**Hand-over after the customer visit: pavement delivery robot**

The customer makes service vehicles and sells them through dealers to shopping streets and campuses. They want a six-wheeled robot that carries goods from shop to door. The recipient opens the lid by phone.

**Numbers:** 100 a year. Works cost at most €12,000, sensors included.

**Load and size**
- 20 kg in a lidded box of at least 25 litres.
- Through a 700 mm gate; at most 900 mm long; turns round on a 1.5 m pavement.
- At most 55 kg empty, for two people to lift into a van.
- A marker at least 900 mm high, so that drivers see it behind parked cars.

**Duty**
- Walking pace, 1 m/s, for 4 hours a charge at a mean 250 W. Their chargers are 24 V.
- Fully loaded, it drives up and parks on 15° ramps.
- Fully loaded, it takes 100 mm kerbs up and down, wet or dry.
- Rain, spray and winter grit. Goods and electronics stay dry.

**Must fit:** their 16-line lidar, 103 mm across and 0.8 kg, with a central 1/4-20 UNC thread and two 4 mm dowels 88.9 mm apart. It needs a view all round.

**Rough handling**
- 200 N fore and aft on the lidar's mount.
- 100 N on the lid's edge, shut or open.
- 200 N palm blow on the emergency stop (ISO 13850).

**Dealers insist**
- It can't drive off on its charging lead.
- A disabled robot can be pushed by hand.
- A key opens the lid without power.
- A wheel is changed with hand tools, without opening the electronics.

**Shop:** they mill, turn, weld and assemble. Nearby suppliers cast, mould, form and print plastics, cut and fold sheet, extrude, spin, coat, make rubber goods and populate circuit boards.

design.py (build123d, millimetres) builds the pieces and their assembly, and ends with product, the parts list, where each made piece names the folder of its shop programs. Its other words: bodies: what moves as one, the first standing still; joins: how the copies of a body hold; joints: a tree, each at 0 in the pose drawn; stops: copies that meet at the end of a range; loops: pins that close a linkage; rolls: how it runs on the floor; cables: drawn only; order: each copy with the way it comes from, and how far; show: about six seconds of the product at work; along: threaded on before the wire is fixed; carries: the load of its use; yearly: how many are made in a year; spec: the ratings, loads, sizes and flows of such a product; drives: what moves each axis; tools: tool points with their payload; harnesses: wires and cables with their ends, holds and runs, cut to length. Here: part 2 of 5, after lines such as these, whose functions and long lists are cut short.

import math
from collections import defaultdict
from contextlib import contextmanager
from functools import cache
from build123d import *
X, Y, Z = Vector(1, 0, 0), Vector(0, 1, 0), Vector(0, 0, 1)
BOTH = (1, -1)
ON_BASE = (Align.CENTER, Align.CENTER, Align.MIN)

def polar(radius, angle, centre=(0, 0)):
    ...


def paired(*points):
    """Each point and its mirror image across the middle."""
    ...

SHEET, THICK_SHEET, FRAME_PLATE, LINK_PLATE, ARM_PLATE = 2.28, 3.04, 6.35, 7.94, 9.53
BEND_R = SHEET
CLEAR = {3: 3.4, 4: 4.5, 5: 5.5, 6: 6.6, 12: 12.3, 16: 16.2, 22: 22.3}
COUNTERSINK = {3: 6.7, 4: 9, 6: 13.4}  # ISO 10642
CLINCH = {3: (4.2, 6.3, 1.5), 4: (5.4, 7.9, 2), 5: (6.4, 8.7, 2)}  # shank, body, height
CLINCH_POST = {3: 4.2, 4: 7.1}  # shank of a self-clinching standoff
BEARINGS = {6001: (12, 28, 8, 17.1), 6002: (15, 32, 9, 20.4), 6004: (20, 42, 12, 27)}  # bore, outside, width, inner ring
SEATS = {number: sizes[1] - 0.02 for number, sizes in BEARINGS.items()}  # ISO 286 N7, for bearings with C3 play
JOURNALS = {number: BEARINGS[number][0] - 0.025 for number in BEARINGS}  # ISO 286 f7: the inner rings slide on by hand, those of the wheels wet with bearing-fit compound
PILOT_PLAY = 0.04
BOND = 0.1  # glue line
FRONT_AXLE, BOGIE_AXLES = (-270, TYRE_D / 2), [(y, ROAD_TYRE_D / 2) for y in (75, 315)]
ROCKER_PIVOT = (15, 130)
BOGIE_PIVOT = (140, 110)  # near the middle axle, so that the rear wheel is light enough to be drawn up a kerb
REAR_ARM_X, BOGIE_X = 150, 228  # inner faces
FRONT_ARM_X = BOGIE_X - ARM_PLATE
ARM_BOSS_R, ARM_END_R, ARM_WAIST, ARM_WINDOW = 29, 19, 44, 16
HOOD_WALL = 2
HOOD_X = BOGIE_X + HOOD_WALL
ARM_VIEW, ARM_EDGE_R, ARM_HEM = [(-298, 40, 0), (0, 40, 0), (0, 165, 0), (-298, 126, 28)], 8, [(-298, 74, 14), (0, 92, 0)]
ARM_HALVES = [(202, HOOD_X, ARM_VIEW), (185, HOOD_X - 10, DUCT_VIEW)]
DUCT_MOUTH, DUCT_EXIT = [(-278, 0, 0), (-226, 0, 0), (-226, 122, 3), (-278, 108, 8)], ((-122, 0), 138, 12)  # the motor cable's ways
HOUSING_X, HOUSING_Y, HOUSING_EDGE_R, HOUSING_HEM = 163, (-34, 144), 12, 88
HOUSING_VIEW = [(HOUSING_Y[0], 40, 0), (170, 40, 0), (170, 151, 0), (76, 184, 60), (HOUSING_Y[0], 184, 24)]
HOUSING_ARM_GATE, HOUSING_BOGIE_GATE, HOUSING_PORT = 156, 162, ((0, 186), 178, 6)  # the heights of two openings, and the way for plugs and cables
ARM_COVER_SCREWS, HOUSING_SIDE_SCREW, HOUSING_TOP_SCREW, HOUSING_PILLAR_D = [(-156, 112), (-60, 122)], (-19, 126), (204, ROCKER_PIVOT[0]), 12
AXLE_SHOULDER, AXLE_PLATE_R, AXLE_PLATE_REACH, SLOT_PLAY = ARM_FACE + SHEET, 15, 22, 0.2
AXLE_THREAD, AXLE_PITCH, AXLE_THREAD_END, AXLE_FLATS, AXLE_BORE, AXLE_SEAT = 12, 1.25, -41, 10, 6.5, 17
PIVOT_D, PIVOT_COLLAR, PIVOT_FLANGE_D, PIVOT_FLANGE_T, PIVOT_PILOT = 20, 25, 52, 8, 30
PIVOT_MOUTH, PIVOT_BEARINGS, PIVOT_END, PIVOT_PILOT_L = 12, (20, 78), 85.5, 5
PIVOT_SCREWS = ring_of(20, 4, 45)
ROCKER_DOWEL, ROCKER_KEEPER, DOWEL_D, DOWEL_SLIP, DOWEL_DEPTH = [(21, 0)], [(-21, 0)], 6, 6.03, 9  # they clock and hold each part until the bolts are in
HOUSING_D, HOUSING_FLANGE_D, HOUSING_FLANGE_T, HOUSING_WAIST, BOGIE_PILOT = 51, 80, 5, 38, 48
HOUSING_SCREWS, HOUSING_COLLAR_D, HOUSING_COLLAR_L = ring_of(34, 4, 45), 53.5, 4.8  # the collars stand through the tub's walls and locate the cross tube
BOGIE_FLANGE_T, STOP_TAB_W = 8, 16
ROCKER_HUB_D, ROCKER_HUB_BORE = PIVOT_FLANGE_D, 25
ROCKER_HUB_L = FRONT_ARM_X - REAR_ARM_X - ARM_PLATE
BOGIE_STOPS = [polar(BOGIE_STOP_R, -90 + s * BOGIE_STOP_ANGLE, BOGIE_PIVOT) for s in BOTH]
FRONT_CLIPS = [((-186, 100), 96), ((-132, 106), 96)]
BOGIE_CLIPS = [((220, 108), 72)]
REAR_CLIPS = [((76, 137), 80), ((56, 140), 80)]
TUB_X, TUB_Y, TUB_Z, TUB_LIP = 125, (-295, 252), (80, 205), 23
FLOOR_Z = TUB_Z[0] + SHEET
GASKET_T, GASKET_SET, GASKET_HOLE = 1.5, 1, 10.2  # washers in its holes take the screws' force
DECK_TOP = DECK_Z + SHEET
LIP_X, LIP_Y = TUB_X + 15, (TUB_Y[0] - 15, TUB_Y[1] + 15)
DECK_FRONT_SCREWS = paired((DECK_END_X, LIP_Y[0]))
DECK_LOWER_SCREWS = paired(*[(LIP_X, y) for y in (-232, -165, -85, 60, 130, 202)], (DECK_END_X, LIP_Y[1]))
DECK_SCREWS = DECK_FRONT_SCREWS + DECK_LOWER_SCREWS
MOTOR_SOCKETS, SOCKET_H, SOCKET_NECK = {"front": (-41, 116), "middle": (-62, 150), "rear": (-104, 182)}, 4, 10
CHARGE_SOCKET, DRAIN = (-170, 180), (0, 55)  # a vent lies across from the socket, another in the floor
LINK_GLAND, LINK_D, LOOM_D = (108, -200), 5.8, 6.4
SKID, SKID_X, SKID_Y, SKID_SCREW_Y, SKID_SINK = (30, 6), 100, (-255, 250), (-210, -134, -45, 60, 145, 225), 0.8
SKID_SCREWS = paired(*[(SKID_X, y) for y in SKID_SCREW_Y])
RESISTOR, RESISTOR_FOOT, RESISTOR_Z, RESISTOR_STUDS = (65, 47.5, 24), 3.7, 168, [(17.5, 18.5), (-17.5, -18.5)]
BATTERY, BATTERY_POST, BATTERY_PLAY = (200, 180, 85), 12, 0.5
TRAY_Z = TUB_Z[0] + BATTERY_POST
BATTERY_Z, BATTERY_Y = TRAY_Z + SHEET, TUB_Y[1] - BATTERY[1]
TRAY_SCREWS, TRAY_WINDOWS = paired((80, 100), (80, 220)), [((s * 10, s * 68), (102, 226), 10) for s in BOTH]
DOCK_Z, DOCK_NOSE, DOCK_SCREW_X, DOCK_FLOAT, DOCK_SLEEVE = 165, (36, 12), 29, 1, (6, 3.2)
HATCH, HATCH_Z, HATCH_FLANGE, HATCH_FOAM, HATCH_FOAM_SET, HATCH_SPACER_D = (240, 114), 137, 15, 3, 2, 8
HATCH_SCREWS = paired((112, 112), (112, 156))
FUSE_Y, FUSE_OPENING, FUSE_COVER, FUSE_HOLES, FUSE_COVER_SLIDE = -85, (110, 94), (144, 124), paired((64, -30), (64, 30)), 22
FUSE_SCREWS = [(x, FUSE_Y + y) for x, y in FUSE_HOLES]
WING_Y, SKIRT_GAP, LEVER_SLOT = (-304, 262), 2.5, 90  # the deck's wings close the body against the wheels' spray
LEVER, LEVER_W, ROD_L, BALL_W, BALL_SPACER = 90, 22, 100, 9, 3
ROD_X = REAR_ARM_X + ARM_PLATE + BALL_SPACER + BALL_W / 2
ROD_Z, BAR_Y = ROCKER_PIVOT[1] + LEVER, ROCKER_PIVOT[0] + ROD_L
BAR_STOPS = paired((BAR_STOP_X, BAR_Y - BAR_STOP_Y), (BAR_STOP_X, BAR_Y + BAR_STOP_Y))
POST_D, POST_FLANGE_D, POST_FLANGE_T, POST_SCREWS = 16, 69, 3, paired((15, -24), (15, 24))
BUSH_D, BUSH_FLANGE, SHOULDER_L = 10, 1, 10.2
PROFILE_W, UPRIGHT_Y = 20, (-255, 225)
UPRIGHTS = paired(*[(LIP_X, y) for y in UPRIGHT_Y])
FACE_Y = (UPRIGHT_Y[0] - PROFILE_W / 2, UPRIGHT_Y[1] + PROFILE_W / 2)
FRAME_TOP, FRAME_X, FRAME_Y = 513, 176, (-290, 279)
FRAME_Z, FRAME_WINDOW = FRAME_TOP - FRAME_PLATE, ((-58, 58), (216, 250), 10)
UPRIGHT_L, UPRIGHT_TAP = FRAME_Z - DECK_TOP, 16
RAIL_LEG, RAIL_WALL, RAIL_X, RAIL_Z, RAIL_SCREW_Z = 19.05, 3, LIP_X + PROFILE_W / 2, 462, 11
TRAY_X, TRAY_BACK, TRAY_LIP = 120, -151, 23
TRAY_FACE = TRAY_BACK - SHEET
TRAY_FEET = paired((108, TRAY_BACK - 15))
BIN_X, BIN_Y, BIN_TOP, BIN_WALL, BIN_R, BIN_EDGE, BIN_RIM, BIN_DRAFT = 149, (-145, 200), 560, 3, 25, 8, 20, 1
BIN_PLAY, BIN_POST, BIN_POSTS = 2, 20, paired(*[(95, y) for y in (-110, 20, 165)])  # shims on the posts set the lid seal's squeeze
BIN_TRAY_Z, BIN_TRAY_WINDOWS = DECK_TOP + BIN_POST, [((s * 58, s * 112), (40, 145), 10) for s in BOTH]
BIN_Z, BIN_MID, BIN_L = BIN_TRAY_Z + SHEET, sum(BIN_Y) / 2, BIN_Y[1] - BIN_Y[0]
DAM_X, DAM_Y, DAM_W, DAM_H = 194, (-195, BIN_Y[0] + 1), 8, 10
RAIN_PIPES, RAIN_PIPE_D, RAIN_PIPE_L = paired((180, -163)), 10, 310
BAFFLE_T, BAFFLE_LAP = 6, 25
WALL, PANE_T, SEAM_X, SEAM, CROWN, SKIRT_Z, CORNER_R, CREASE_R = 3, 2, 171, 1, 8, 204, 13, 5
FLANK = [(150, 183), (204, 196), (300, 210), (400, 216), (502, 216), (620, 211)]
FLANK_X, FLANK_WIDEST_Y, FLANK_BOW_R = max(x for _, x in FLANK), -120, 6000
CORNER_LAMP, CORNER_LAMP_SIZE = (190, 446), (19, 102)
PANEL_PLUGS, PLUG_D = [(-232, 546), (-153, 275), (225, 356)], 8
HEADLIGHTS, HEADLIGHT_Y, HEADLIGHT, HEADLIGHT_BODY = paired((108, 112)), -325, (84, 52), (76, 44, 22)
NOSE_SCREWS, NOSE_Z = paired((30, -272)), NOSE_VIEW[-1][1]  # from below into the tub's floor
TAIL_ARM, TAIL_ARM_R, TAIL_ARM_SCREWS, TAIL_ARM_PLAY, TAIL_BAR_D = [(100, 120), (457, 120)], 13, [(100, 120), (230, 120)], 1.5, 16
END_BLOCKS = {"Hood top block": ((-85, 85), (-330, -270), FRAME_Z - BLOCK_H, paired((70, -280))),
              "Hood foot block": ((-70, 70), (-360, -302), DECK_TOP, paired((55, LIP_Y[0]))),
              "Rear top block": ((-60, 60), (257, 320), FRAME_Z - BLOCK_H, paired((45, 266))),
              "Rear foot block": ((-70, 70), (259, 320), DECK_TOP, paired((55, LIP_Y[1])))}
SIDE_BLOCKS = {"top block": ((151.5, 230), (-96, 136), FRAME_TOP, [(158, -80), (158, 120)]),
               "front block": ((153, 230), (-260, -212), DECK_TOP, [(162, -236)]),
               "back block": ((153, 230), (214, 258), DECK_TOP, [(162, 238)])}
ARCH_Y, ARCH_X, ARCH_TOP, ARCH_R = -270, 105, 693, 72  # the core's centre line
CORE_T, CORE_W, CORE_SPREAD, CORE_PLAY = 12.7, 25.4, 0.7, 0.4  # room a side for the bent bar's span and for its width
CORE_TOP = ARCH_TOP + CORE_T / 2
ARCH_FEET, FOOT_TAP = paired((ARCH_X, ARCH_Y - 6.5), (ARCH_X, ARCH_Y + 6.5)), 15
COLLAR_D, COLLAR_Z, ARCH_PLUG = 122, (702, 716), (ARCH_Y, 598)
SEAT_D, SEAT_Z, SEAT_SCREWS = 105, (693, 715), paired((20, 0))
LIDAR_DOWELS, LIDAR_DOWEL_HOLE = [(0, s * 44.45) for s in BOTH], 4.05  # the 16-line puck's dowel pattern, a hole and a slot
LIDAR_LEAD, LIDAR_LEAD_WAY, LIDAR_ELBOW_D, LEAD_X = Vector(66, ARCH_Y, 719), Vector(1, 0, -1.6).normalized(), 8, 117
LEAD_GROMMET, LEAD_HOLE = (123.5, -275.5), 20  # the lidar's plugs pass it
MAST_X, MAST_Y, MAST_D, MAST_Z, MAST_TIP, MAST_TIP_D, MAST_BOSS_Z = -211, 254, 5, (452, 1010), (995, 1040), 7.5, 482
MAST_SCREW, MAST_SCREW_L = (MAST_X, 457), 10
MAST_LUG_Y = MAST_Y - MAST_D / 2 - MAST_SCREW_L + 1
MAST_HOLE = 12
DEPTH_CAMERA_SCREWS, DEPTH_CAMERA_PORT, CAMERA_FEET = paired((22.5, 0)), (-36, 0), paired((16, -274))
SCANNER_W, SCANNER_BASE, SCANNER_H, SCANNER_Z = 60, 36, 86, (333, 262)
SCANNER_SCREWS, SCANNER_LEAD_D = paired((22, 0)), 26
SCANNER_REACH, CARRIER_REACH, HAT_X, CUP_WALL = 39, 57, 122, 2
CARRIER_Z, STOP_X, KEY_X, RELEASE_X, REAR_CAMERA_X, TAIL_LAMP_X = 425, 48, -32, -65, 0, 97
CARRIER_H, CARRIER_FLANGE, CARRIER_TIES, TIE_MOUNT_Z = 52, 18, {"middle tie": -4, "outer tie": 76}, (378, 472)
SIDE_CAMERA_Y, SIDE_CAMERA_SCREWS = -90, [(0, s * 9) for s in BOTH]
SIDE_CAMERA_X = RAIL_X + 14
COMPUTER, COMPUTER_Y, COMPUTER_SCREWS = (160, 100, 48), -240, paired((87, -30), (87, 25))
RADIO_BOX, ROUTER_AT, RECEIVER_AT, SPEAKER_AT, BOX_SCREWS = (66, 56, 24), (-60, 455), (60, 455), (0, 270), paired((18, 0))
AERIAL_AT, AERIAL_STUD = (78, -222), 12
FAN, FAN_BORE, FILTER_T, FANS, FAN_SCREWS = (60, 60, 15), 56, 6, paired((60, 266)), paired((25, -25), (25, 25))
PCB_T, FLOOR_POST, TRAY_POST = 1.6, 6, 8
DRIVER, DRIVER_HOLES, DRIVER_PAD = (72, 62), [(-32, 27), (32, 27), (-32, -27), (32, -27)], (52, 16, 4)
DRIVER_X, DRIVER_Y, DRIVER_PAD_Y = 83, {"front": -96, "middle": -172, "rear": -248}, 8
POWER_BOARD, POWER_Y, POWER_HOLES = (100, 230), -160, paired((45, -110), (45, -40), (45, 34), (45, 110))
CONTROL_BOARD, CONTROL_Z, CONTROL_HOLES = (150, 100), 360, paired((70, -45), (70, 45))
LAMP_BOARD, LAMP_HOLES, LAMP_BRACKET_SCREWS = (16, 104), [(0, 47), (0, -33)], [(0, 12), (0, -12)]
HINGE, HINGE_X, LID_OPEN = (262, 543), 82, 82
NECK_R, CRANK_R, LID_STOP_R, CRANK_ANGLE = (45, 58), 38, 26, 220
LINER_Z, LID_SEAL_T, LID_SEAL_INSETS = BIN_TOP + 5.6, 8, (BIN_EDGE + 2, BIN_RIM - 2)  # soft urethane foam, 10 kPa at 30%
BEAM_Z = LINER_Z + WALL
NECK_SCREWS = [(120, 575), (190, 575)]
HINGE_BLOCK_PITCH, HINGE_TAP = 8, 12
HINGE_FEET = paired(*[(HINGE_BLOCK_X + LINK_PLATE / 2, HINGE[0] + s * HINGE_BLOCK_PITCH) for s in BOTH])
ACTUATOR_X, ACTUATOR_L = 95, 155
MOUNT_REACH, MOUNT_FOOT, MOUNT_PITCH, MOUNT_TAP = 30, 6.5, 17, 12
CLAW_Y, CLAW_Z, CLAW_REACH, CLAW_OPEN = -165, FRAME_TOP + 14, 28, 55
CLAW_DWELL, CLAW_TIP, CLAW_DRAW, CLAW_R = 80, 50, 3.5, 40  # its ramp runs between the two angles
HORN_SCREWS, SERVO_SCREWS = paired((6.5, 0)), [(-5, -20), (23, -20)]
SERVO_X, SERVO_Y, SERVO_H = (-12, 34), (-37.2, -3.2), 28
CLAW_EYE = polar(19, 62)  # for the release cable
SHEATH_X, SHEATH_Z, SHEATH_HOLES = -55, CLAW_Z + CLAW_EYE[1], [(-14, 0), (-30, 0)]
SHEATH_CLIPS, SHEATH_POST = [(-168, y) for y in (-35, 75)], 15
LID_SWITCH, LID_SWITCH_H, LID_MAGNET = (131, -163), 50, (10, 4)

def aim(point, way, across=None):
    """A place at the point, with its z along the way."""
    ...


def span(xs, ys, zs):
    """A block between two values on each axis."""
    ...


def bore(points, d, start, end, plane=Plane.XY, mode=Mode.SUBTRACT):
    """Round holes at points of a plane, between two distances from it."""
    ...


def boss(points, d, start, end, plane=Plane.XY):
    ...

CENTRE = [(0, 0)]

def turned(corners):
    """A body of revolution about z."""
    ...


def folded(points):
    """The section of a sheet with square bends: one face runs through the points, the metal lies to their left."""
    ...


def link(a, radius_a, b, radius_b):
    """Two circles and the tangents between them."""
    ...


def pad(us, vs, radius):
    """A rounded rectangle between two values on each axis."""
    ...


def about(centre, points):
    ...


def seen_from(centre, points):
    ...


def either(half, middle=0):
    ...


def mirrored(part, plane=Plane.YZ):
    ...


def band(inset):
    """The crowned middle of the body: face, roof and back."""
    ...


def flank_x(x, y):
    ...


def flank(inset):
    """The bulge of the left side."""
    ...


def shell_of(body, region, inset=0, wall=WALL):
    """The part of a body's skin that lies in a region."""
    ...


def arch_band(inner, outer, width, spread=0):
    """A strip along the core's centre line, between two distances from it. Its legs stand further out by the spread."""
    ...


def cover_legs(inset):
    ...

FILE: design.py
def make_arch_cover():
    with BuildPart() as cover:
        add(cover_legs(0))
        with BuildSketch(Plane.XZ.offset(-ARCH_Y)) as collar:
            with Locations((0, COLLAR_Z[0])):
                Rectangle(COLLAR_D / 2, COLLAR_Z[1] - COLLAR_Z[0], align=Align.MIN)
            fillet(collar.vertices().group_by(Axis.X)[-1].sort_by(Axis.Y)[-1], 5)
        revolve(axis=Axis((0, ARCH_Y, 0), Z))
        bore([(0, ARCH_Y)], SEAT_D + 0.6, SEAT_Z[0] - 10, COLLAR_Z[1] + 1)
        add(cover_legs(WALL), mode=Mode.SUBTRACT)
        with Locations((0, ARCH_Y)):
            add(arch_band(-CORE_T, CORE_T / 2, CORE_W + 2 * CORE_PLAY, CORE_SPREAD), mode=Mode.SUBTRACT)
            add(arch_band(0, CORE_T / 2 + 5, 15), mode=Mode.SUBTRACT)  # cable way
        with Locations(aim(LIDAR_LEAD, LIDAR_LEAD_WAY)):
            Cylinder(4.5, 48, align=ON_BASE, mode=Mode.SUBTRACT)
        bore([ARCH_PLUG], PLUG_D, -SEAM_X, SEAM_X, Plane.YZ)
        add(band(-1), mode=Mode.SUBTRACT)
        split(bisect_by=Plane.XY.offset(COLLAR_Z[1] - 164))  # blunt toes
    return cover.part


SEAT_H, SEAT_SLOT = SEAT_Z[1] - SEAT_Z[0], CORE_TOP - SEAT_Z[0]
LIDAR_SEAT = [(0, 0), (SEAT_D, 0, 2), (SEAT_D, SEAT_H, 0.5), (0, SEAT_H)]
SEAT_SLOT_W, SEAT_COUNTERBORE = CORE_W + 2 * CORE_PLAY, (10, 9)
SEAT_RIB, SEAT_ROOF, SEAT_POCKET_Y = 3, 4, 38


def seat_pocket(s):
    with BuildSketch() as pocket:
        Circle(SEAT_D / 2 - 2 * SEAT_RIB)
        add(pad(either(SEAT_D), (s * (SEAT_SLOT_W / 2 + SEAT_RIB), s * SEAT_POCKET_Y), 1), mode=Mode.INTERSECT)
        fillet(pocket.vertices(), 7)
    return pocket.sketch


def make_lidar_seat():
    with BuildPart() as seat:
        add(turned(LIDAR_SEAT))
        Box(2 * SEAT_D, SEAT_SLOT_W, SEAT_SLOT, align=ON_BASE, mode=Mode.SUBTRACT)
        for s in BOTH:
            extrude(seat_pocket(s), SEAT_H - SEAT_ROOF, dir=Z, mode=Mode.SUBTRACT)
        bore(CENTRE, CLEAR[6], 0, SEAT_H)
        bore(SEAT_SCREWS, CLEAR[5], 0, SEAT_H)
        bore(SEAT_SCREWS, SEAT_COUNTERBORE[0], SEAT_H - SEAT_COUNTERBORE[1], SEAT_H)
        bore(LIDAR_DOWELS, 4, 0, SEAT_H)
    return seat.part


def make_mast_mount():
    with BuildPart() as mount:
        boss([(MAST_Y, MAST_BOSS_Z)], 28, MAST_X - 7, MAST_X + 15, Plane.YZ)
        fillet(mount.edges().sort_by(Axis.X)[0], 5)
        with BuildSketch(Plane.XY.offset(MAST_Z[0] - 6)):
            add(pad((MAST_X - 5.5, MAST_X + 20), either(6, MAST_Y), 5))
        extrude(amount=56)
        add(mirrored(flank(-BOND)), mode=Mode.SUBTRACT)
        boss([MAST_SCREW], 9, -MAST_LUG_Y, -MAST_Y, Plane.XZ)
        bore([MAST_SCREW], 5, -MAST_LUG_Y, -MAST_Y, Plane.XZ)  # takes an M4 insert
        boss([(MAST_Y, MAST_BOSS_Z)], MAST_HOLE - 0.5, MAST_X + 4, MAST_X + 12, Plane.YZ)  # spigot
        bore([(MAST_X, MAST_Y)], MAST_D + 0.2, *MAST_Z)
    return mount.part


TIP_L, TIP_SOCKET = MAST_TIP[1] - MAST_TIP[0], MAST_Z[1] - MAST_TIP[0]
MAST_TIP_FORM = [(MAST_D + 0.2, 0), (MAST_TIP_D + 1, 0), (MAST_TIP_D + 1, TIP_SOCKET + 5), (MAST_TIP_D - 1, TIP_L, 1), (0, TIP_L), (0, TIP_SOCKET), (MAST_D + 0.2, TIP_SOCKET)]


def make_mast_tip():
    return turned(MAST_TIP_FORM)


# ---- Bin and lid
def bin_outline(inset):
    return pad(either(BIN_X - inset), either(BIN_L / 2 - inset), BIN_R - inset)


BIN_H = BIN_TOP - BIN_Z
BIN_PARTING = BIN_H - 14


def bin_body(inset):
    """Two steps stiffen its walls."""
    with BuildPart() as body:
        for z, step_in in ((inset, 6), (120, 6), (128, 3), (245, 3), (253, 0), (BIN_PARTING, 0), (BIN_H - inset, 0)):
            with BuildSketch(Plane.XY.offset(z)):
                add(bin_outline(inset + step_in + abs(z - BIN_PARTING) * math.tan(math.radians(BIN_DRAFT))))
        loft(ruled=True)
        levels = body.edges().group_by(Axis.Z)
        fillet(levels[0] + levels[-1], BIN_EDGE - inset)
    return body.part


def make_bin():
    with BuildPart() as box:
        add(bin_body(0))
        add(bin_body(BIN_WALL), mode=Mode.SUBTRACT)
        with BuildSketch(Plane.XY.offset(BIN_PARTING)):
            add(bin_outline(BIN_RIM))
        extrude(amount=20, mode=Mode.SUBTRACT)
    return box.part


def make_bin_tray():
    """Carries the bin's floor, and locates its foot between four flanges. The fuse cover comes out through its front window."""
    inset = 11.5 - BIN_PLAY - SHEET
    xs, ys, low, top = either(BIN_X - inset), either(BIN_L / 2 - inset, BIN_MID), BIN_TRAY_Z, BIN_TRAY_Z + 16
    with BuildPart() as tray:
        for plane, (a, b), (c, d) in ((Plane.XZ.offset(-BIN_MID), xs, ys), (Plane.YZ, ys, xs)):
            with BuildSketch(plane):
                add(folded([(a, top), (a, low), (b, low), (b, top)]))
            extrude(amount=(d - c) / 2 - 30, both=True)
        with BuildSketch(Plane.XY.offset(low)):
            with Locations((0, FUSE_Y + FUSE_COVER_SLIDE)):
                RectangleRounded(FUSE_COVER[0] + 6, FUSE_COVER[1] + 6, 5)
            add(pad(either(40), (BIN_MID, BAR_Y + 45), 10))
            add([pad(*window) for window in BIN_TRAY_WINDOWS])
        extrude(amount=SHEET, mode=Mode.SUBTRACT)
        with Locations(*[(*at, BIN_Z) for at in BIN_POSTS]):
            CounterSinkHole(CLEAR[3] / 2, COUNTERSINK[3] / 2, SHEET, counter_sink_angle=90)
    return tray.part


def make_lid_seal():
    with BuildPart() as seal:
        with BuildSketch():
            add(bin_outline(LID_SEAL_INSETS[0]))
            add(bin_outline(LID_SEAL_INSETS[1]), mode=Mode.SUBTRACT)
        extrude(amount=LID_SEAL_T)
    return seal.part


def make_lid_liner():
    with BuildPart() as liner:
        extrude(bin_outline(0), WALL, dir=Z)
    return liner.part


def make_hinge_beam():
    with BuildPart() as beam:
        with BuildSketch(Plane.XY.offset(BEAM_Z)):
            add(pad(either(HINGE_X), (NECK_SCREWS[0][0] - 10, NECK_SCREWS[1][0] + 9), 2))
            with Locations((0, (NECK_SCREWS[0][0] + NECK_SCREWS[1][0]) / 2)), GridLocations(47, 0, 3, 1):
                RectangleRounded(43, NECK_SCREWS[1][0] - NECK_SCREWS[0][0] + 4, 4, mode=Mode.SUBTRACT)
        extrude(amount=40)
        for s in BOTH:
            bore(NECK_SCREWS, 5, s * HINGE_X, s * (HINGE_X - 10), Plane.YZ)
        add(band(WALL + BOND), mode=Mode.INTERSECT)
    return beam.part


STRIKER_Y, STRIKER_Z, STRIKER_L = CLAW_Y + THICK_SHEET / 2, CLAW_Z + CLAW_REACH, 24


def make_striker_beam():
    with BuildPart() as beam:
        with BuildSketch(Plane.XY.offset(BEAM_Z)):
            add(pad((-110, LID_SWITCH[0] + 9), (STRIKER_Y - STRIKER_L / 2, BIN_Y[0] + 20), 4))
            with Locations(*paired((40, -152), (82, -152))):
                RectangleRounded(36, 32, 4, mode=Mode.SUBTRACT)
        extrude(amount=40)
        for s in BOTH:
            with BuildSketch(Plane.XZ.offset(-STRIKER_Y + s * 4)):
                add(link((0, STRIKER_Z), 7, (0, BEAM_Z + 2), 12))
            extrude(amount=s * (STRIKER_L / 2 - 4))
        bore([LID_SWITCH], LID_MAGNET[0] + 2 * BOND, BEAM_Z, BEAM_Z + LID_MAGNET[1])
        bore([(0, STRIKER_Z)], 6, *either(STRIKER_L, -STRIKER_Y), Plane.XZ)
        add(band(WALL + BOND), mode=Mode.INTERSECT)
    return beam.part


CRANK_HOLES = [polar(radius, CRANK_ANGLE) for radius in (CRANK_R, LID_STOP_R)]


def make_gooseneck():
    """Its origin is the hinge's axis; it reaches round the rear panel's edge."""
    screws = seen_from(HINGE, NECK_SCREWS)
    middle, half, foot = sum(NECK_R) / 2, (NECK_R[1] - NECK_R[0]) / 2, screws[0][1]
    top = 180 - math.degrees(math.asin(foot / middle))
    with BuildPart() as neck:
        with BuildSketch():
            SlotArc(Edge.make_circle(middle, start_angle=top + 3, end_angle=CRANK_ANGLE), 2 * half)
            add(link((0, 0), 9, polar(middle - 2, CRANK_ANGLE), 6))
            add(link(screws[0], 5.5, (-middle + 4, foot), 5.5))
        extrude(amount=LINK_PLATE)
        bore(CENTRE, BUSH_D, 0, LINK_PLATE)
        bore(CRANK_HOLES, 5, 0, LINK_PLATE)
        bore(screws, CLEAR[4], 0, LINK_PLATE)
    return neck.part


HINGE_DROP = HINGE[1] - FRAME_TOP


def make_hinge_block():
    """Its beak stops the open lid on the head of a screw in the gooseneck."""
    head = HEADS["ISO4762"][5][0] / 2
    beak = [(0, 12), (14, 12), (LID_STOP_R + 4, head + 5), (LID_STOP_R + 4, head), (LID_STOP_R - 6, head)]
    with BuildPart() as block:
        with BuildSketch() as outline:
            Polygon((-14, -HINGE_DROP), (14, -HINGE_DROP), (14, -8), *(Vector(u, -v).rotate(Axis.Z, CRANK_ANGLE - LID_OPEN) for u, v in beak), (6 - LID_STOP_R, 0), (-14, -14), align=None)
            fillet(outline.vertices().filter_by_position(Axis.Y, 1 - HINGE_DROP, 2 * LID_STOP_R), 1.5)
        extrude(amount=LINK_PLATE)
        bore(CENTRE, 6, 0, LINK_PLATE)
        bore(paired((HINGE_BLOCK_PITCH, LINK_PLATE / 2)), 4, HINGE_DROP - HINGE_TAP, HINGE_DROP, Plane.XZ)
        bore(paired((HINGE_BLOCK_PITCH, LINK_PLATE / 2)), 3.3, HINGE_DROP - HINGE_TAP - 2, HINGE_DROP, Plane.XZ)
    return block.part


MOUNT_HOLES = paired((MOUNT_PITCH, ARM_PLATE / 2))


def make_actuator_mount():
    """It slides in the upright's slot, to set where the actuator's end switch stops the closing lid."""
    with BuildPart() as mount:
        with BuildSketch() as outline:
            Rectangle(MOUNT_FOOT, 2 * MOUNT_PITCH + 14, align=(Align.MIN, Align.CENTER))
            Rectangle(MOUNT_REACH, 14, align=(Align.MIN, Align.CENTER))
            fillet(outline.vertices().sort_by_distance((MOUNT_FOOT, 0, 0))[:2], 4)
        extrude(amount=ARM_PLATE)
        bore(MOUNT_HOLES, CLEAR[5], 0, MOUNT_FOOT, Plane.YZ)
        for d, depth in ((5, MOUNT_TAP), (4.2, MOUNT_TAP + 3)):
            bore([(0, ARM_PLATE / 2)], d, MOUNT_REACH - depth, MOUNT_REACH, Plane.YZ)
    return mount.part


def make_claw():
    """An 11 degree ramp draws the lid onto its seal; it ends in a dwell, on which a pull can't turn it."""
    under = CLAW_REACH + 3.1
    throat, dwell, tip, crest, back = polar(under, 98), polar(under, CLAW_DWELL), polar(under + CLAW_DRAW, CLAW_TIP), polar(CLAW_R, CLAW_TIP), polar(CLAW_R, 110)
    with BuildPart() as claw:
        with BuildSketch() as outline:
            with BuildLine():
                Polyline(back, (-10, 0), (throat[0], 0), throat)
                RadiusArc(throat, dwell, under)
                ThreePointArc(dwell, polar(under + CLAW_DRAW / 2, (CLAW_DWELL + CLAW_TIP) / 2), tip)
                Line(tip, crest)
                RadiusArc(back, crest, CLAW_R)
            make_face()
            fillet([outline.vertices().sort_by_distance(corner)[0] for corner in map(Vector, (throat, tip, crest, back))], 1.5)
            add(link((0, 0), 11, CLAW_EYE, 4.5))
        extrude(amount=THICK_SHEET)
        bore(HORN_SCREWS + [CLAW_EYE], CLEAR[3], 0, THICK_SHEET)
    return claw.part


def make_sheath_bracket():
    """The stepped ferrule of the release cable's sheath stands in its hole."""
    height = SHEATH_Z - FRAME_TOP
    with BuildPart() as bracket:
        with BuildSketch(Plane.XZ):
            add(folded([(SHEATH_HOLES[-1][0] - 8, 0), (0, 0), (0, round(height + 7))]))
        extrude(amount=8, both=True)
        bore(SHEATH_HOLES, CLEAR[4], 0, SHEET)
        bore([(0, height)], CLEAR[3], -SHEET, 0, Plane.YZ)
    return bracket.part


# ---- Tub, deck and frame
def driver_place(side, wheel):
    """A driver's motor plug lies towards the tub's wall."""
    return Pos(side * DRIVER_X, DRIVER_Y[wheel], TUB_Z[0] + FLOOR_POST) * Rot(0, 0, -90 * side)


POWER_PLACE = Pos(0, POWER_Y, TRAY_Z)
RESISTOR_PLACE = aim((0, TUB_Y[0] + SHEET, RESISTOR_Z), Y, X)
FLOOR_POSTS = [tuple((driver_place(s, wheel) * Pos(hole)).position)[:2] for s in BOTH for wheel in DRIVER_Y for hole in DRIVER_HOLES]
TALL_POSTS = TRAY_SCREWS + about((0, POWER_Y), POWER_HOLES)
FOOT_SCREWS = END_BLOCKS["Hood foot block"][3] + END_BLOCKS["Rear foot block"][3]


def make_tub():
    (front, back), (low, top), corner = TUB_Y, TUB_Z, BEND_R + SHEET
    lip = top - SHEET
    with BuildPart() as tub:
        for plane, (a, b), length in ((Plane.XZ.offset(corner - back), either(TUB_X), back - front), (Plane.YZ.offset(corner - TUB_X), TUB_Y, 2 * TUB_X)):
            with BuildSketch(plane):
                add(folded([(a - TUB_LIP, lip), (a, lip), (a, low), (b, low), (b, lip), (b + TUB_LIP, lip)]))
            extrude(amount=length - 2 * corner)
        heights = (low + corner + 2, top - corner - 2)
        for s in BOTH:  # the walls run on into closed corners
            add(span((s * TUB_X, s * (TUB_X - SHEET)), (front + SHEET + 0.3, back - SHEET - 0.3), heights))
        for ys in ((front, front + SHEET), (back - SHEET, back)):
            add(span(either(TUB_X - SHEET), ys, heights))
        with BuildSketch(Plane.XZ.offset(-back)):
            add(pad(either(BATTERY[0] / 2 + 2), (BATTERY_Z - 1, BATTERY_Z + BATTERY[2] + 2), 3))
        extrude(amount=SHEET, mode=Mode.SUBTRACT)
        bore(HATCH_SCREWS, CLINCH[4][0], -back, SHEET - back, Plane.XZ)
        bore(HEADLIGHTS, CLEAR[12], -front, -front - SHEET, Plane.XZ)
        bore([ROCKER_PIVOT], HOUSING_COLLAR_D + 0.3, -TUB_X, TUB_X, Plane.YZ)
        bore(about(ROCKER_PIVOT, HOUSING_SCREWS) + TAIL_ARM_SCREWS, CLINCH[5][0], -TUB_X, TUB_X, Plane.YZ)
        bore(MOTOR_SOCKETS.values(), CLEAR[16], -TUB_X, TUB_X, Plane.YZ)
        bore([CHARGE_SOCKET], CLEAR[16], 0, TUB_X, Plane.YZ)
        bore([CHARGE_SOCKET], CLEAR[12], 0, -TUB_X, Plane.YZ)
        bore(RESISTOR_STUDS, 4, -SHEET, 0, Plane(RESISTOR_PLACE))
        for points, d in ((FLOOR_POSTS + TALL_POSTS, CLINCH_POST[3]), (SKID_SCREWS + NOSE_SCREWS, CLINCH[4][0]), ([DRAIN], CLEAR[12])):
            bore(points, d, low, FLOOR_Z)
        bore(DECK_LOWER_SCREWS, CLEAR[4], lip, top)
        bore(DECK_FRONT_SCREWS, CLINCH[4][0], lip, top)
        bore(UPRIGHTS + FOOT_SCREWS, GASKET_HOLE, lip, top)
    return tub.part


def make_skid():
    """A runner under the tub, beside its wall: it slides over a kerb's edge. Its sole lies on z = 0."""
    (front, back), (width, thick) = SKID_Y, SKID
    with BuildPart() as skid:
        with BuildSketch(Plane.YZ):
            Polygon((front, thick), (front + thick, 0), (back - thick, 0), (back, thick), align=None)
        extrude(amount=width / 2, both=True)
        with Locations(*[aim((0, y, 0), -Z) for y in SKID_SCREW_Y]):
            CounterSinkHole(CLEAR[4] / 2, COUNTERSINK[4] / 2 + SKID_SINK, thick, counter_sink_angle=90)
    return skid.part


def deck_outline():
    return pad(either(TUB_X + TUB_LIP), (TUB_Y[0] - TUB_LIP, TUB_Y[1] + TUB_LIP), 25)


def make_deck_gasket():
    with BuildPart() as gasket:
        with BuildSketch():
            add(deck_outline())
            add(pad(either(TUB_X), TUB_Y, 4), mode=Mode.SUBTRACT)
        extrude(amount=GASKET_T)
        bore(DECK_SCREWS + UPRIGHTS + FOOT_SCREWS, GASKET_HOLE, 0, GASKET_T)
    return gasket.part


DECK_NUTS = FOOT_SCREWS + TRAY_FEET + FUSE_SCREWS + about((0, BAR_Y), POST_SCREWS) + about((0, COMPUTER_Y), COMPUTER_SCREWS)


def deck_wings():
    """Their edges follow the inside of the side panels."""
    left = [(flank_x(dict(FLANK)[SKIRT_Z] - WALL - SKIRT_GAP, y), y) for y in (WING_Y[0], FLANK_WIDEST_Y, WING_Y[1])]
    right = [(-x, y) for x, y in left[::-1]]
    with BuildSketch() as wings:
        with BuildLine():
            for edge, other in ((left, right), (right, left)):
                ThreePointArc(*edge)
                Line(edge[-1], other[0])
        make_face()
        fillet(wings.vertices(), 6)
    return wings.sketch


def make_deck():
    with BuildPart() as deck:
        with BuildSketch():
            add(deck_outline())
            add(deck_wings())
            for s in BOTH:  # the rockers' levers swing in these slots, which also let air in and water out
                add(pad((s * (TUB_X + TUB_LIP), s * (ROD_X + BALL_W / 2 + 2)), either(LEVER_SLOT / 2, ROCKER_PIVOT[0]), 4), mode=Mode.SUBTRACT)
            with Locations((0, FUSE_Y)):
                RectangleRounded(*FUSE_OPENING, 6, mode=Mode.SUBTRACT)
        extrude(amount=SHEET)
        bore(paired(*SIDE_BLOCKS["front block"][3], *SIDE_BLOCKS["back block"][3]) + DECK_FRONT_SCREWS, CLEAR[4], 0, SHEET)
        bore(RAIN_PIPES, RAIN_PIPE_D + 1, 0, SHEET)
        for size, points in ((3, BIN_POSTS), (4, DECK_NUTS + DECK_LOWER_SCREWS), (5, BAR_STOPS)):
            bore(points, CLINCH[size][0], 0, SHEET)
        bore(UPRIGHTS, CLEAR[5], 0, SHEET)
        bore([(0, BAR_Y)], POST_D + 0.3, 0, SHEET)
        bore([LINK_GLAND], CLEAR[12], 0, SHEET)
    return deck.part


FRAME_NUTS_ABOVE = END_BLOCKS["Hood top block"][3] + END_BLOCKS["Rear top block"][3]
FRAME_NUTS_BELOW = paired(*SIDE_BLOCKS["top block"][3])
SHEATH_SCREWS = about((SHEATH_X, CLAW_Y), SHEATH_HOLES)
FRAME_TAPS = SHEATH_SCREWS + SHEATH_CLIPS


def dam_outline(inset):
    """A strip across the body, with a bay for the latch's servo."""
    room = DAM_W + 1 - inset
    with BuildSketch() as outline:
        add(pad(either(DAM_X - inset), (DAM_Y[0] + inset, DAM_Y[1] - inset), room + 1))
        add(pad((SERVO_X[0] - room, SERVO_X[1] + room), (CLAW_Y + SERVO_Y[0] - room, CLAW_Y), room + 1))
    return outline.sketch


def make_rain_dam():
    """Stuck on the top frame; its rear wall presses on the bin."""
    with BuildPart() as dam:
        with BuildSketch():
            add(dam_outline(0))
            add(dam_outline(DAM_W), mode=Mode.SUBTRACT)
        extrude(amount=DAM_H, dir=Z)
    return dam.part


def make_baffle():
    """Carries the electronics tray on to a side panel's grille and window, and so screens the bay from what splashes in beside the bin. The looms pass over it."""
    edge = [(flank_x(x, TRAY_BACK) - WALL - PANE_T - 0.5, max(z, DECK_TOP)) for z, x in FLANK[1:4]]
    with BuildPart() as baffle:
        with BuildSketch():
            with BuildLine():
                ThreePointArc(*edge)
                Polyline(edge[-1], (TRAY_X - BAFFLE_LAP, edge[-1][1]), (TRAY_X - BAFFLE_LAP, DECK_TOP), edge[0])
            make_face()
        extrude(amount=BAFFLE_T)
    return baffle.part

def make_top_frame():
    with BuildPart() as frame:
        with BuildSketch():
            add(pad(either(FRAME_X), FRAME_Y, 30))
            add(dam_outline(0))
            with Locations((0, BIN_MID)):
                add(bin_outline(-BIN_PLAY), mode=Mode.SUBTRACT)
            for s in BOTH:  # goosenecks and actuator dip through
                add(pad((s * (HINGE_X - 5), s * (ACTUATOR_X + 14)), (BIN_Y[1] - 10, HINGE[0] - 16), 4), mode=Mode.SUBTRACT)
            add(pad((-62, 40), (-256, -212), 10), mode=Mode.SUBTRACT)  # the depth camera's lead
            add(pad(*FRAME_WINDOW), mode=Mode.SUBTRACT)
        extrude(amount=FRAME_PLATE)
        bore(UPRIGHTS + ARCH_FEET, CLEAR[5], 0, FRAME_PLATE)
        bore(TRAY_FEET + HINGE_FEET, CLEAR[4], 0, FRAME_PLATE)
        bore(about((0, CLAW_Y), SERVO_SCREWS), CLEAR[3], 0, FRAME_PLATE)
        bore(CAMERA_FEET, CLINCH[3][0], 0, FRAME_PLATE)
        bore(FRAME_NUTS_ABOVE + FRAME_NUTS_BELOW, CLINCH[4][0], 0, FRAME_PLATE)
        bore([AERIAL_AT, LID_SWITCH], CLEAR[12], 0, FRAME_PLATE)
        bore([LEAD_GROMMET], LEAD_HOLE, 0, FRAME_PLATE)
        bore(RAIN_PIPES, RAIN_PIPE_D + 2 * BOND, 0, FRAME_PLATE)
        bore(FRAME_TAPS, 4, 0, FRAME_PLATE)
    return frame.part


def make_battery_tray():
    """Its sides guide the battery and its front wall hooks over it, closer than the dock floats: no jolt reaches the contacts."""
    half, front, corner, hook = BATTERY[0] / 2 + BATTERY_PLAY + SHEET, BATTERY_Y - SHEET, BEND_R + SHEET, BATTERY_Z + BATTERY[2] + BATTERY_PLAY + SHEET
    with BuildPart() as tray:
        with BuildSketch(Plane.XZ.offset(-front - corner - 3)):
            add(folded([(-half, TRAY_Z + 30), (-half, TRAY_Z), (half, TRAY_Z), (half, TRAY_Z + 30)]))
        extrude(amount=-(BATTERY[1] - 12))
        with BuildSketch(Plane.YZ):
            add(folded([(front + 20, hook), (front, hook), (front, TRAY_Z), (front + 20, TRAY_Z)]))
        extrude(amount=45, both=True)
        with BuildSketch(Plane.XY.offset(TRAY_Z)):
            add([pad(*window) for window in TRAY_WINDOWS])
        extrude(amount=SHEET, dir=Z, mode=Mode.SUBTRACT)
        with BuildSketch(Plane.XZ.offset(-front)), Locations((0, DOCK_Z)):
            RectangleRounded(*(size + 2 * DOCK_FLOAT + 1 for size in DOCK_NOSE), 1.5)
        extrude(amount=-SHEET, mode=Mode.SUBTRACT)
        bore(paired((DOCK_SCREW_X, DOCK_Z)), 4, -front, -BATTERY_Y, Plane.XZ)
        with Locations(*[(*at, BATTERY_Z) for at in TRAY_SCREWS]):
            CounterSinkHole(CLEAR[3] / 2, COUNTERSINK[3] / 2, SHEET, counter_sink_angle=90)
    return tray.part


HATCH_HOLES = seen_from((0, HATCH_Z), HATCH_SCREWS)


def flanged_cover(size, holes):
    """Its flanges keep the long edges straight against the foam."""
    low, top = either(size[1] / 2)
    with BuildPart() as cover:
        with BuildSketch(Plane.YZ):
            add(folded([(low, HATCH_FLANGE), (low, 0), (top, 0), (top, HATCH_FLANGE)]))
        extrude(amount=size[0] / 2, both=True)
        bore(holes, CLEAR[4], 0, SHEET)
    return cover.part


def foam_frame(size, opening, holes):
    with BuildPart() as foam:
        with BuildSketch():
            RectangleRounded(size[0], size[1] - 2 * (BEND_R + SHEET), 3)
            RectangleRounded(*opening, 3, mode=Mode.SUBTRACT)
        extrude(amount=HATCH_FOAM)
        bore(holes, HATCH_SPACER_D + 0.2, 0, HATCH_FOAM)
    return foam.part


def make_hatch():
    return flanged_cover(HATCH, HATCH_HOLES)


def make_hatch_foam():
    """A frame round the tub's opening. It bears on the battery only beside the screws."""
    return foam_frame(HATCH, (BATTERY[0] - 30, BATTERY[2] + 3), HATCH_HOLES)


def make_fuse_cover():
    return flanged_cover(FUSE_COVER, FUSE_HOLES)


def make_cover_foam():
    return foam_frame(FUSE_COVER, FUSE_OPENING, FUSE_HOLES)


def make_thermal_pad():
    with BuildPart() as sheet:
        with BuildSketch():
            RectangleRounded(*DRIVER_PAD[:2], 2)
        extrude(amount=DRIVER_PAD[2])
    return sheet.part


FAN_NUTS = [point for at in FANS for point in about(at, FAN_SCREWS)]


def make_electronics_tray():
    """Two fans draw air from round the bin through filters, and blow it over the computer and out at the front of the grilles."""
    with BuildPart() as tray:
        with BuildSketch(Plane.YZ):
            add(folded([(TRAY_BACK - TRAY_LIP, DECK_TOP), (TRAY_BACK, DECK_TOP), (TRAY_BACK, FRAME_Z), (TRAY_BACK - TRAY_LIP, FRAME_Z)]))
        extrude(amount=TRAY_X, both=True)
        with BuildSketch(Plane.XZ.offset(-TRAY_BACK)):
            add(pad(either(55), either(35, CONTROL_Z), 10))
        extrude(amount=SHEET, mode=Mode.SUBTRACT)
        bore(FANS, FAN_BORE, -TRAY_BACK, -TRAY_FACE, Plane.XZ)
        bore(FAN_NUTS, CLINCH[3][0], -TRAY_BACK, -TRAY_FACE, Plane.XZ)
        bore(about((0, CONTROL_Z), CONTROL_HOLES), CLINCH_POST[3], -TRAY_BACK, -TRAY_FACE, Plane.XZ)
        bore([p for at in (ROUTER_AT, RECEIVER_AT, SPEAKER_AT) for p in about(at, BOX_SCREWS)], CLEAR[3], -TRAY_BACK, -TRAY_FACE, Plane.XZ)
        bore(TRAY_FEET, CLEAR[4], DECK_TOP, DECK_TOP + SHEET)
        bore(TRAY_FEET, CLINCH[4][0], FRAME_Z - SHEET, FRAME_Z)
    return tray.part


def hat(reach, height):
    """A bridge between two uprights: its feet lie on z = 0."""
    tip, web = LIP_X + PROFILE_W / 2, HAT_X - SHEET
    with BuildPart() as bridge:
        with BuildSketch(Plane.XZ):
            add(folded([(-tip, 0), (-web, 0), (-web, reach - SHEET), (web, reach - SHEET), (web, 0), (tip, 0)]))
        extrude(amount=height / 2, both=True)
        bore(paired((LIP_X, 0)), CLEAR[5], 0, SHEET)
    return bridge.part


def make_scanner_bridge():
    with BuildPart() as bridge:
        add(hat(SCANNER_REACH - CUP_WALL, SCANNER_BASE))
        bore(SCANNER_SCREWS, CLEAR[3], 0, SCANNER_REACH)
        bore(CENTRE, SCANNER_LEAD_D, 0, SCANNER_REACH)
    return bridge.part


def make_rear_carrier():
    """Two flanges make its web a channel, which bears a blow on the stop button."""
    (low, top), edge, corner = either(CARRIER_H / 2), CARRIER_REACH - CARRIER_FLANGE, BEND_R + SHEET
    with BuildPart() as carrier:
        add(hat(CARRIER_REACH, CARRIER_H - 2 * corner))
        with BuildSketch(Plane.YZ):
            add(folded([(top, edge), (top, CARRIER_REACH), (low, CARRIER_REACH), (low, edge)]))
        extrude(amount=HAT_X - corner, both=True)
        bore([(x, edge + 6) for x in CARRIER_TIES.values()], 4.5, 0, top, Plane.XZ)
        bore([(RELEASE_X, 0)], CLEAR[16], 0, CARRIER_REACH)
        bore([(STOP_X, 0), (KEY_X, 0)], CLEAR[22], 0, CARRIER_REACH)  # IEC 60947-5-1 panel holes
        bore([(REAR_CAMERA_X, 0), *paired((TAIL_LAMP_X, 0))], CLEAR[12], 0, CARRIER_REACH)
    return carrier.part


LAMP_REACH = CORNER_LAMP[0] - LIP_X


def make_lamp_bracket():
    with BuildPart() as bracket:
        with BuildSketch():
            add(pad((-10, LAMP_REACH), either(20), 4))
            add(pad(either(8, LAMP_REACH), either(54), 4))
        extrude(amount=SHEET)
        bore(LAMP_BRACKET_SCREWS, CLEAR[5], 0, SHEET)
        bore(about((LAMP_REACH, 0), LAMP_HOLES), CLINCH_POST[3], 0, SHEET)
    return bracket.part


T_SLOT = [(10, -9), (10, -3.1), (8.2, -3.1), (8.2, -6), (7, -6), (3.65, -2.65), (3.65, 2.65), (7, 6), (8.2, 6), (8.2, 3.1), (10, 3.1), (10, 9)]  # profile 20, slot 6
UPRIGHT_SECTION = [(u * c - v * s, u * s + v * c) for c, s in ((1, 0), (0, 1), (-1, 0), (0, -1)) for u, v in T_SLOT]
UPRIGHT_PORT = 4.2


def make_upright():
    with BuildPart() as upright:
        with BuildSketch():
            Polygon(*UPRIGHT_SECTION, align=None)
            Circle(UPRIGHT_PORT / 2, mode=Mode.SUBTRACT)
        extrude(amount=UPRIGHT_L)
        bore(CENTRE, 5, 0, UPRIGHT_TAP)
        bore(CENTRE, 5, UPRIGHT_L - UPRIGHT_TAP, UPRIGHT_L)
    return upright.part


RAIL_L, RAIL_MID = FACE_Y[1] - FACE_Y[0], sum(FACE_Y) / 2
RAIL_SCREWS = [(y - RAIL_MID, RAIL_SCREW_Z) for y in UPRIGHT_Y]
RAIL_CAMERA_HOLES = [(SIDE_CAMERA_X - RAIL_X, s * (SIDE_CAMERA_Y - RAIL_MID) + v) for s in BOTH for _, v in SIDE_CAMERA_SCREWS]


def make_rail():
    """An angle that serves either side; the looms lie on its ledge."""
    with BuildPart() as rail:
        with BuildSketch(Plane.XZ):
            Polygon((0, 0), (RAIL_LEG, 0), (RAIL_LEG, RAIL_WALL), (RAIL_WALL, RAIL_WALL), (RAIL_WALL, RAIL_LEG), (0, RAIL_LEG), align=None)
        extrude(amount=RAIL_L / 2, both=True)
        bore(RAIL_SCREWS, CLEAR[5], 0, RAIL_WALL, Plane.YZ)
        bore(RAIL_CAMERA_HOLES, CLEAR[3], 0, RAIL_WALL)
    return rail.part


# ---- Rockers, bogies and differential
def axle_slot():
    """Takes the axle's flats, and with them the motor's torque."""
    with BuildSketch() as slot:
        Circle((AXLE_THREAD + SLOT_PLAY) / 2)
        Rectangle(AXLE_FLATS + SLOT_PLAY, 2 * AXLE_THREAD, mode=Mode.INTERSECT)
    return slot.sketch


def dropout():
    """Open below, so that a wheel comes out with its nut, cable and plug."""
    half = (AXLE_FLATS + SLOT_PLAY) / 2
    jaw = [(half, 0), (half, 4 - ARM_END_R), (half + 4, -4 - ARM_END_R)]
    with BuildSketch() as slot:
        add(axle_slot())
        Polygon(*[(-u, v) for u, v in jaw], *jaw[::-1], align=None)
    return slot.sketch


def make_axle_plate():
    """Hardened: it spreads the axle's narrow shoulder over the arm, and its screw keeps the axle in the dropout."""
    with BuildPart() as plate:
        with BuildSketch():
            add(link((0, 0), AXLE_PLATE_R, (AXLE_PLATE_REACH, 0), 6))
            add(axle_slot(), mode=Mode.SUBTRACT)
        extrude(amount=SHEET)
        bore([(AXLE_PLATE_REACH, 0)], 4, 0, SHEET)
    return plate.part


def pilot_bore(centre, d):
    """A register through an arm, with a lead-in on both faces."""
    with Locations(centre):
        add(turned([(0, 0), (d + 0.8, 0), (d, 0.4), (d, ARM_PLATE - 0.4), (d + 0.8, ARM_PLATE), (0, ARM_PLATE)]), mode=Mode.SUBTRACT)


FRONT_END, REAR_END = seen_from(ROCKER_PIVOT, [FRONT_AXLE, BOGIE_PIVOT])
BOGIE_ENDS = seen_from(BOGIE_PIVOT, BOGIE_AXLES)
FRONT_PLATE_SCREW, BOGIE_PLATE_SCREWS = about(FRONT_END, [(AXLE_PLATE_REACH, 0)]), [(u + s * AXLE_PLATE_REACH, v) for s, (u, v) in zip(BOTH, BOGIE_ENDS)]
FRONT_TAPS = seen_from(ROCKER_PIVOT, [at for at, _ in FRONT_CLIPS] + ARM_COVER_SCREWS + [HOUSING_SIDE_SCREW])


def window_along(end, start, stop):
    """A lightening slot between two shares of the way from the pivot to an arm's end."""
    near, far = ((end[0] * share, end[1] * share) for share in (start, stop))
    return link(near, ARM_WINDOW / 2, far, ARM_WINDOW / 2)


def make_front_arm():
    with BuildPart() as arm:
        with BuildSketch():
            add(link((0, 0), ARM_BOSS_R, FRONT_END, ARM_END_R))
            for a, b in ((0.32, 0.46), (0.76, 0.84)):
                add(window_along(FRONT_END, a, b), mode=Mode.SUBTRACT)
            with Locations(FRONT_END):
                add(dropout(), mode=Mode.SUBTRACT)
        extrude(amount=ARM_PLATE)
        pilot_bore((0, 0), PIVOT_PILOT)
        bore(PIVOT_SCREWS, CLEAR[6], 0, ARM_PLATE)
        bore(ROCKER_DOWEL, DOWEL_D, 0, ARM_PLATE)
        bore(ROCKER_KEEPER + FRONT_PLATE_SCREW, CLEAR[4], 0, ARM_PLATE)
        bore(FRONT_TAPS, 4, 0, ARM_PLATE)
    return arm.part


@cache
def make_left_rear_arm():
    with BuildPart() as arm:
        with BuildSketch() as outline:
            add(link((0, 0), ARM_BOSS_R, REAR_END, ARM_WAIST / 2))
            add(link((0, 0), LEVER_W / 2 + 5, (0, LEVER), LEVER_W / 2))
            for ear in seen_from(ROCKER_PIVOT, BOGIE_STOPS):
                add(link(REAR_END, ARM_BOSS_R, ear, 9))
            fillet([outline.vertices().sort_by_distance(near)[0] for near in ((15, 26, 0), (-15, 25, 0))], 8)
        extrude(amount=ARM_PLATE)
        pilot_bore((0, 0), PIVOT_PILOT)
        pilot_bore(REAR_END, PIVOT_COLLAR)
        bore(PIVOT_SCREWS, CLEAR[6], 0, ARM_PLATE)
        with Locations(*[(u, v, ARM_PLATE) for u, v in about(REAR_END, PIVOT_SCREWS)]):
            CounterSinkHole(CLEAR[6] / 2, COUNTERSINK[6] / 2, counter_sink_angle=90)
        bore(ROCKER_DOWEL, DOWEL_D, 0, ARM_PLATE)
        with Locations((*ROCKER_KEEPER[0], ARM_PLATE)):
            CounterSinkHole(CLEAR[4] / 2, COUNTERSINK[4] / 2, counter_sink_angle=90)
        bore([(0, LEVER), *seen_from(ROCKER_PIVOT, BOGIE_STOPS)], 6, 0, ARM_PLATE)
        bore(seen_from(ROCKER_PIVOT, [at for at, _ in REAR_CLIPS]), 4, 0, ARM_PLATE)
    return arm.part


def make_right_rear_arm():
    return mirrored(make_left_rear_arm(), Plane.XY)


def make_bogie():
    """Its long arm is waisted, to clear a kerb's edge between the wheels."""
    short, long, hub = *BOGIE_ENDS, HOUSING_FLANGE_D / 2 + 1
    with BuildPart() as bogie:
        with BuildSketch() as outline:
            add(link((0, 0), hub, short, ARM_END_R))
            add(link((0, 0), ARM_BOSS_R, long, ARM_END_R))
            fillet(outline.vertices().sort_by_distance((hub, 0, 0))[:2], 30)
            with Locations(*BOGIE_ENDS):
                add(dropout(), mode=Mode.SUBTRACT)
        extrude(amount=ARM_PLATE)
        pilot_bore((0, 0), BOGIE_PILOT)
        bore(HOUSING_SCREWS, CLEAR[5], 0, ARM_PLATE)
        bore(BOGIE_PLATE_SCREWS, CLEAR[4], 0, ARM_PLATE)
        bore(seen_from(BOGIE_PIVOT, [at for at, _ in BOGIE_CLIPS]), 4, 0, ARM_PLATE)
    return bogie.part


def cornered(corners, inset=0):
    """An outline from corners (u, v, radius) that run anticlockwise, drawn in by the inset."""
    spots = [Vector(u, v) for u, v, _ in corners]
    with BuildSketch() as outline:
        Polygon(*spots, align=None)
        for spot, (_, _, radius) in zip(spots, corners):
            if radius:
                fillet(outline.vertices().sort_by_distance(spot)[0], radius)
        if inset:
            offset(amount=-inset, kind=Kind.INTERSECTION)
    return outline.sketch


def gate(us, top, radius):
    """An opening that runs out through a hood's lower edge."""
    return pad(us, (0, top), radius)


def arm_half(near, far, view, inset):
    with BuildPart() as body:
        with BuildSketch(Plane.YZ.offset(near + inset)):
            add(cornered(view, inset))
        extrude(amount=far - near - 2 * inset)
        rims = [edge for face in body.faces().filter_by(Plane.YZ) for edge in face.edges()]
        fillet([edge for edge in rims if edge.center().Z > 80 and edge.center().Y < HOUSING_Y[0]], ARM_EDGE_R - inset)
    return body.part


@cache
def make_left_arm_cover():
    """It drops over the front arm with its nut and clips; the wheel still comes out below."""
    (front, low, radius), hem = ARM_HEM
    with BuildPart() as cover:
        for inset, mode in ((0, Mode.ADD), (HOOD_WALL, Mode.SUBTRACT)):
            for half in ARM_HALVES:
                add(arm_half(*half, inset), mode=mode)
        with BuildSketch(Plane.YZ):
            add(cornered([(front - 1, low, radius), hem, (0, SKIRT_Z, 0), (front - 1, SKIRT_Z, 0)]))
        extrude(amount=2 * HOOD_X, mode=Mode.INTERSECT)
        split(bisect_by=Plane.XZ.offset(0.5 - HOUSING_Y[0]))
        with BuildSketch(Plane.YZ.offset(BOGIE_X - 1)):
            add(gate((FRONT_AXLE[0] - AXLE_PLATE_R - 1, FRONT_AXLE[0] + AXLE_PLATE_REACH + 8), FRONT_AXLE[1] + AXLE_PLATE_R + 1, AXLE_PLATE_R))
        extrude(amount=2 * HOOD_WALL, mode=Mode.SUBTRACT)
        with BuildSketch(Plane.YZ):
            add([cornered(DUCT_MOUTH), gate(*DUCT_EXIT)])
        extrude(amount=FRONT_ARM_X, mode=Mode.SUBTRACT)
        bore(ARM_COVER_SCREWS, CLEAR[4], BOGIE_X, HOOD_X, Plane.YZ)
    return cover.part


def make_right_arm_cover():
    return mirrored(make_left_arm_cover())


def housing_body(inset):
    with BuildPart() as body:
        with BuildSketch(Plane.YZ):
            add(cornered(HOUSING_VIEW, inset))
        extrude(amount=HOOD_X - inset)
        fillet([edge for edge in body.edges().group_by(Axis.X)[-1] if edge.center().Z > 50 and edge.center().Y < HOUSING_Y[1]], HOUSING_EDGE_R - inset)
    return body.part


@cache
def make_left_rocker_cover():
    """It spans both pivots, from the rear arm out to the bogie. A pillar stands on the rocker's hub."""
    top = HOUSING_VIEW[-1][1]
    with BuildPart() as cover:
        add(shell_of(housing_body, span((HOUSING_X, 2 * HOOD_X), (-100, HOUSING_Y[1]), (HOUSING_HEM, SKIRT_Z)), wall=HOOD_WALL))
        add(span((BOGIE_X, HOOD_X), (HOUSING_Y[0], ROCKER_PIVOT[0]), (HOUSING_HEM, HOUSING_ARM_GATE)))  # along the arm its wall runs on, flush with the arm cover
        with BuildSketch(Plane.YZ.offset(FRONT_ARM_X)):  # the rocker's bolts, and the bogie's swing
            add(gate(either(ROCKER_HUB_D / 2 + 1, ROCKER_PIVOT[0]), ROCKER_PIVOT[1] + ROCKER_HUB_D / 2 + 1, ROCKER_HUB_D / 2))
            add(gate((BOGIE_AXLES[0][0] - ARM_END_R - 5, 200), HOUSING_BOGIE_GATE, 20))
        extrude(amount=20, mode=Mode.SUBTRACT)
        add(span((FRONT_ARM_X - 0.5, BOGIE_X), (-50, 0), (0, HOUSING_ARM_GATE)), mode=Mode.SUBTRACT)
        with BuildSketch(Plane.XZ):
            add(gate(*HOUSING_PORT))
        extrude(amount=50, mode=Mode.SUBTRACT)
        boss([HOUSING_TOP_SCREW], HOUSING_PILLAR_D, ROCKER_PIVOT[1] + ROCKER_HUB_D / 2 - 2, top - 1)
        bore([ROCKER_PIVOT], ROCKER_HUB_D, 0, FRONT_ARM_X, Plane.YZ)
        bore([HOUSING_TOP_SCREW], CLEAR[4], HOUSING_HEM, top)
        bore([HOUSING_SIDE_SCREW], CLEAR[4], FRONT_ARM_X, HOOD_X, Plane.YZ)
    return cover.part


def make_right_rocker_cover():
    return mirrored(make_left_rocker_cover())


# Turned pieces are lists of corners: diameter, z and, where there is one, the chamfer
NEAR, FAR = PIVOT_BEARINGS
COLLAR_END, HOUSING_CLIP = PIVOT_MOUTH + HOUSING_FLANGE_T + HOUSING_COLLAR_L, (0, -BOGIE_PILOT / 2, (PIVOT_MOUTH + FAR) / 2)
SEAT_6004, WIDTH_6004 = SEATS[6004], BEARINGS[6004][2]
PIVOT_SHAFT = [(0, -PIVOT_FLANGE_T - PIVOT_PILOT_L), (PIVOT_PILOT - PILOT_PLAY, -PIVOT_FLANGE_T - PIVOT_PILOT_L, 0.6), (PIVOT_PILOT - PILOT_PLAY, -PIVOT_FLANGE_T),
               (PIVOT_FLANGE_D, -PIVOT_FLANGE_T, 0.5), (PIVOT_FLANGE_D, 0, 0.5), (PIVOT_COLLAR - PILOT_PLAY, 0), (PIVOT_COLLAR - PILOT_PLAY, NEAR, 0.5),
               (JOURNALS[6004], NEAR), (JOURNALS[6004], PIVOT_END, 0.8), (0, PIVOT_END)]
BEARING_SEATS = [(SEAT_6004, FAR - WIDTH_6004), (HOUSING_WAIST, FAR - WIDTH_6004), (HOUSING_WAIST, NEAR + WIDTH_6004), (SEAT_6004, NEAR + WIDTH_6004), (SEAT_6004, PIVOT_MOUTH, 0.5)]
ROCKER_HOUSING = [(HOUSING_FLANGE_D, PIVOT_MOUTH, 0.5), (HOUSING_FLANGE_D, PIVOT_MOUTH + HOUSING_FLANGE_T, 0.5), (HOUSING_COLLAR_D, PIVOT_MOUTH + HOUSING_FLANGE_T),
                  (HOUSING_COLLAR_D, COLLAR_END), (HOUSING_D, COLLAR_END), (HOUSING_D, FAR, 1), (SEAT_6004, FAR, 0.5), *BEARING_SEATS]
BOGIE_HOUSING = [(HOUSING_FLANGE_D, PIVOT_MOUTH, 0.5), (HOUSING_FLANGE_D, PIVOT_MOUTH + BOGIE_FLANGE_T), (BOGIE_PILOT, PIVOT_MOUTH + BOGIE_FLANGE_T), (BOGIE_PILOT, FAR - BOGIE_FLANGE_T),
                 (HOUSING_FLANGE_D, FAR - BOGIE_FLANGE_T), (HOUSING_FLANGE_D, FAR, 0.5), (BOGIE_PILOT - PILOT_PLAY, FAR), (BOGIE_PILOT - PILOT_PLAY, FAR + 3, 0.5),
                 (SEAT_6004, FAR + 3, 0.5), *BEARING_SEATS]
BEARING_SPACER = [(PIVOT_D + 0.5, NEAR + WIDTH_6004), (PIVOT_COLLAR, NEAR + WIDTH_6004, 0.3), (PIVOT_COLLAR, FAR - WIDTH_6004, 0.3), (PIVOT_D + 0.5, FAR - WIDTH_6004)]
ROCKER_HUB = [(ROCKER_HUB_BORE, -4), (PIVOT_PILOT - PILOT_PLAY, -4, 0.5), (PIVOT_PILOT - PILOT_PLAY, 0), (ROCKER_HUB_D, 0, 0.5), (ROCKER_HUB_D, ROCKER_HUB_L, 0.5),
              (PIVOT_PILOT - PILOT_PLAY, ROCKER_HUB_L), (PIVOT_PILOT - PILOT_PLAY, ROCKER_HUB_L + 4, 0.5), (ROCKER_HUB_BORE, ROCKER_HUB_L + 4)]
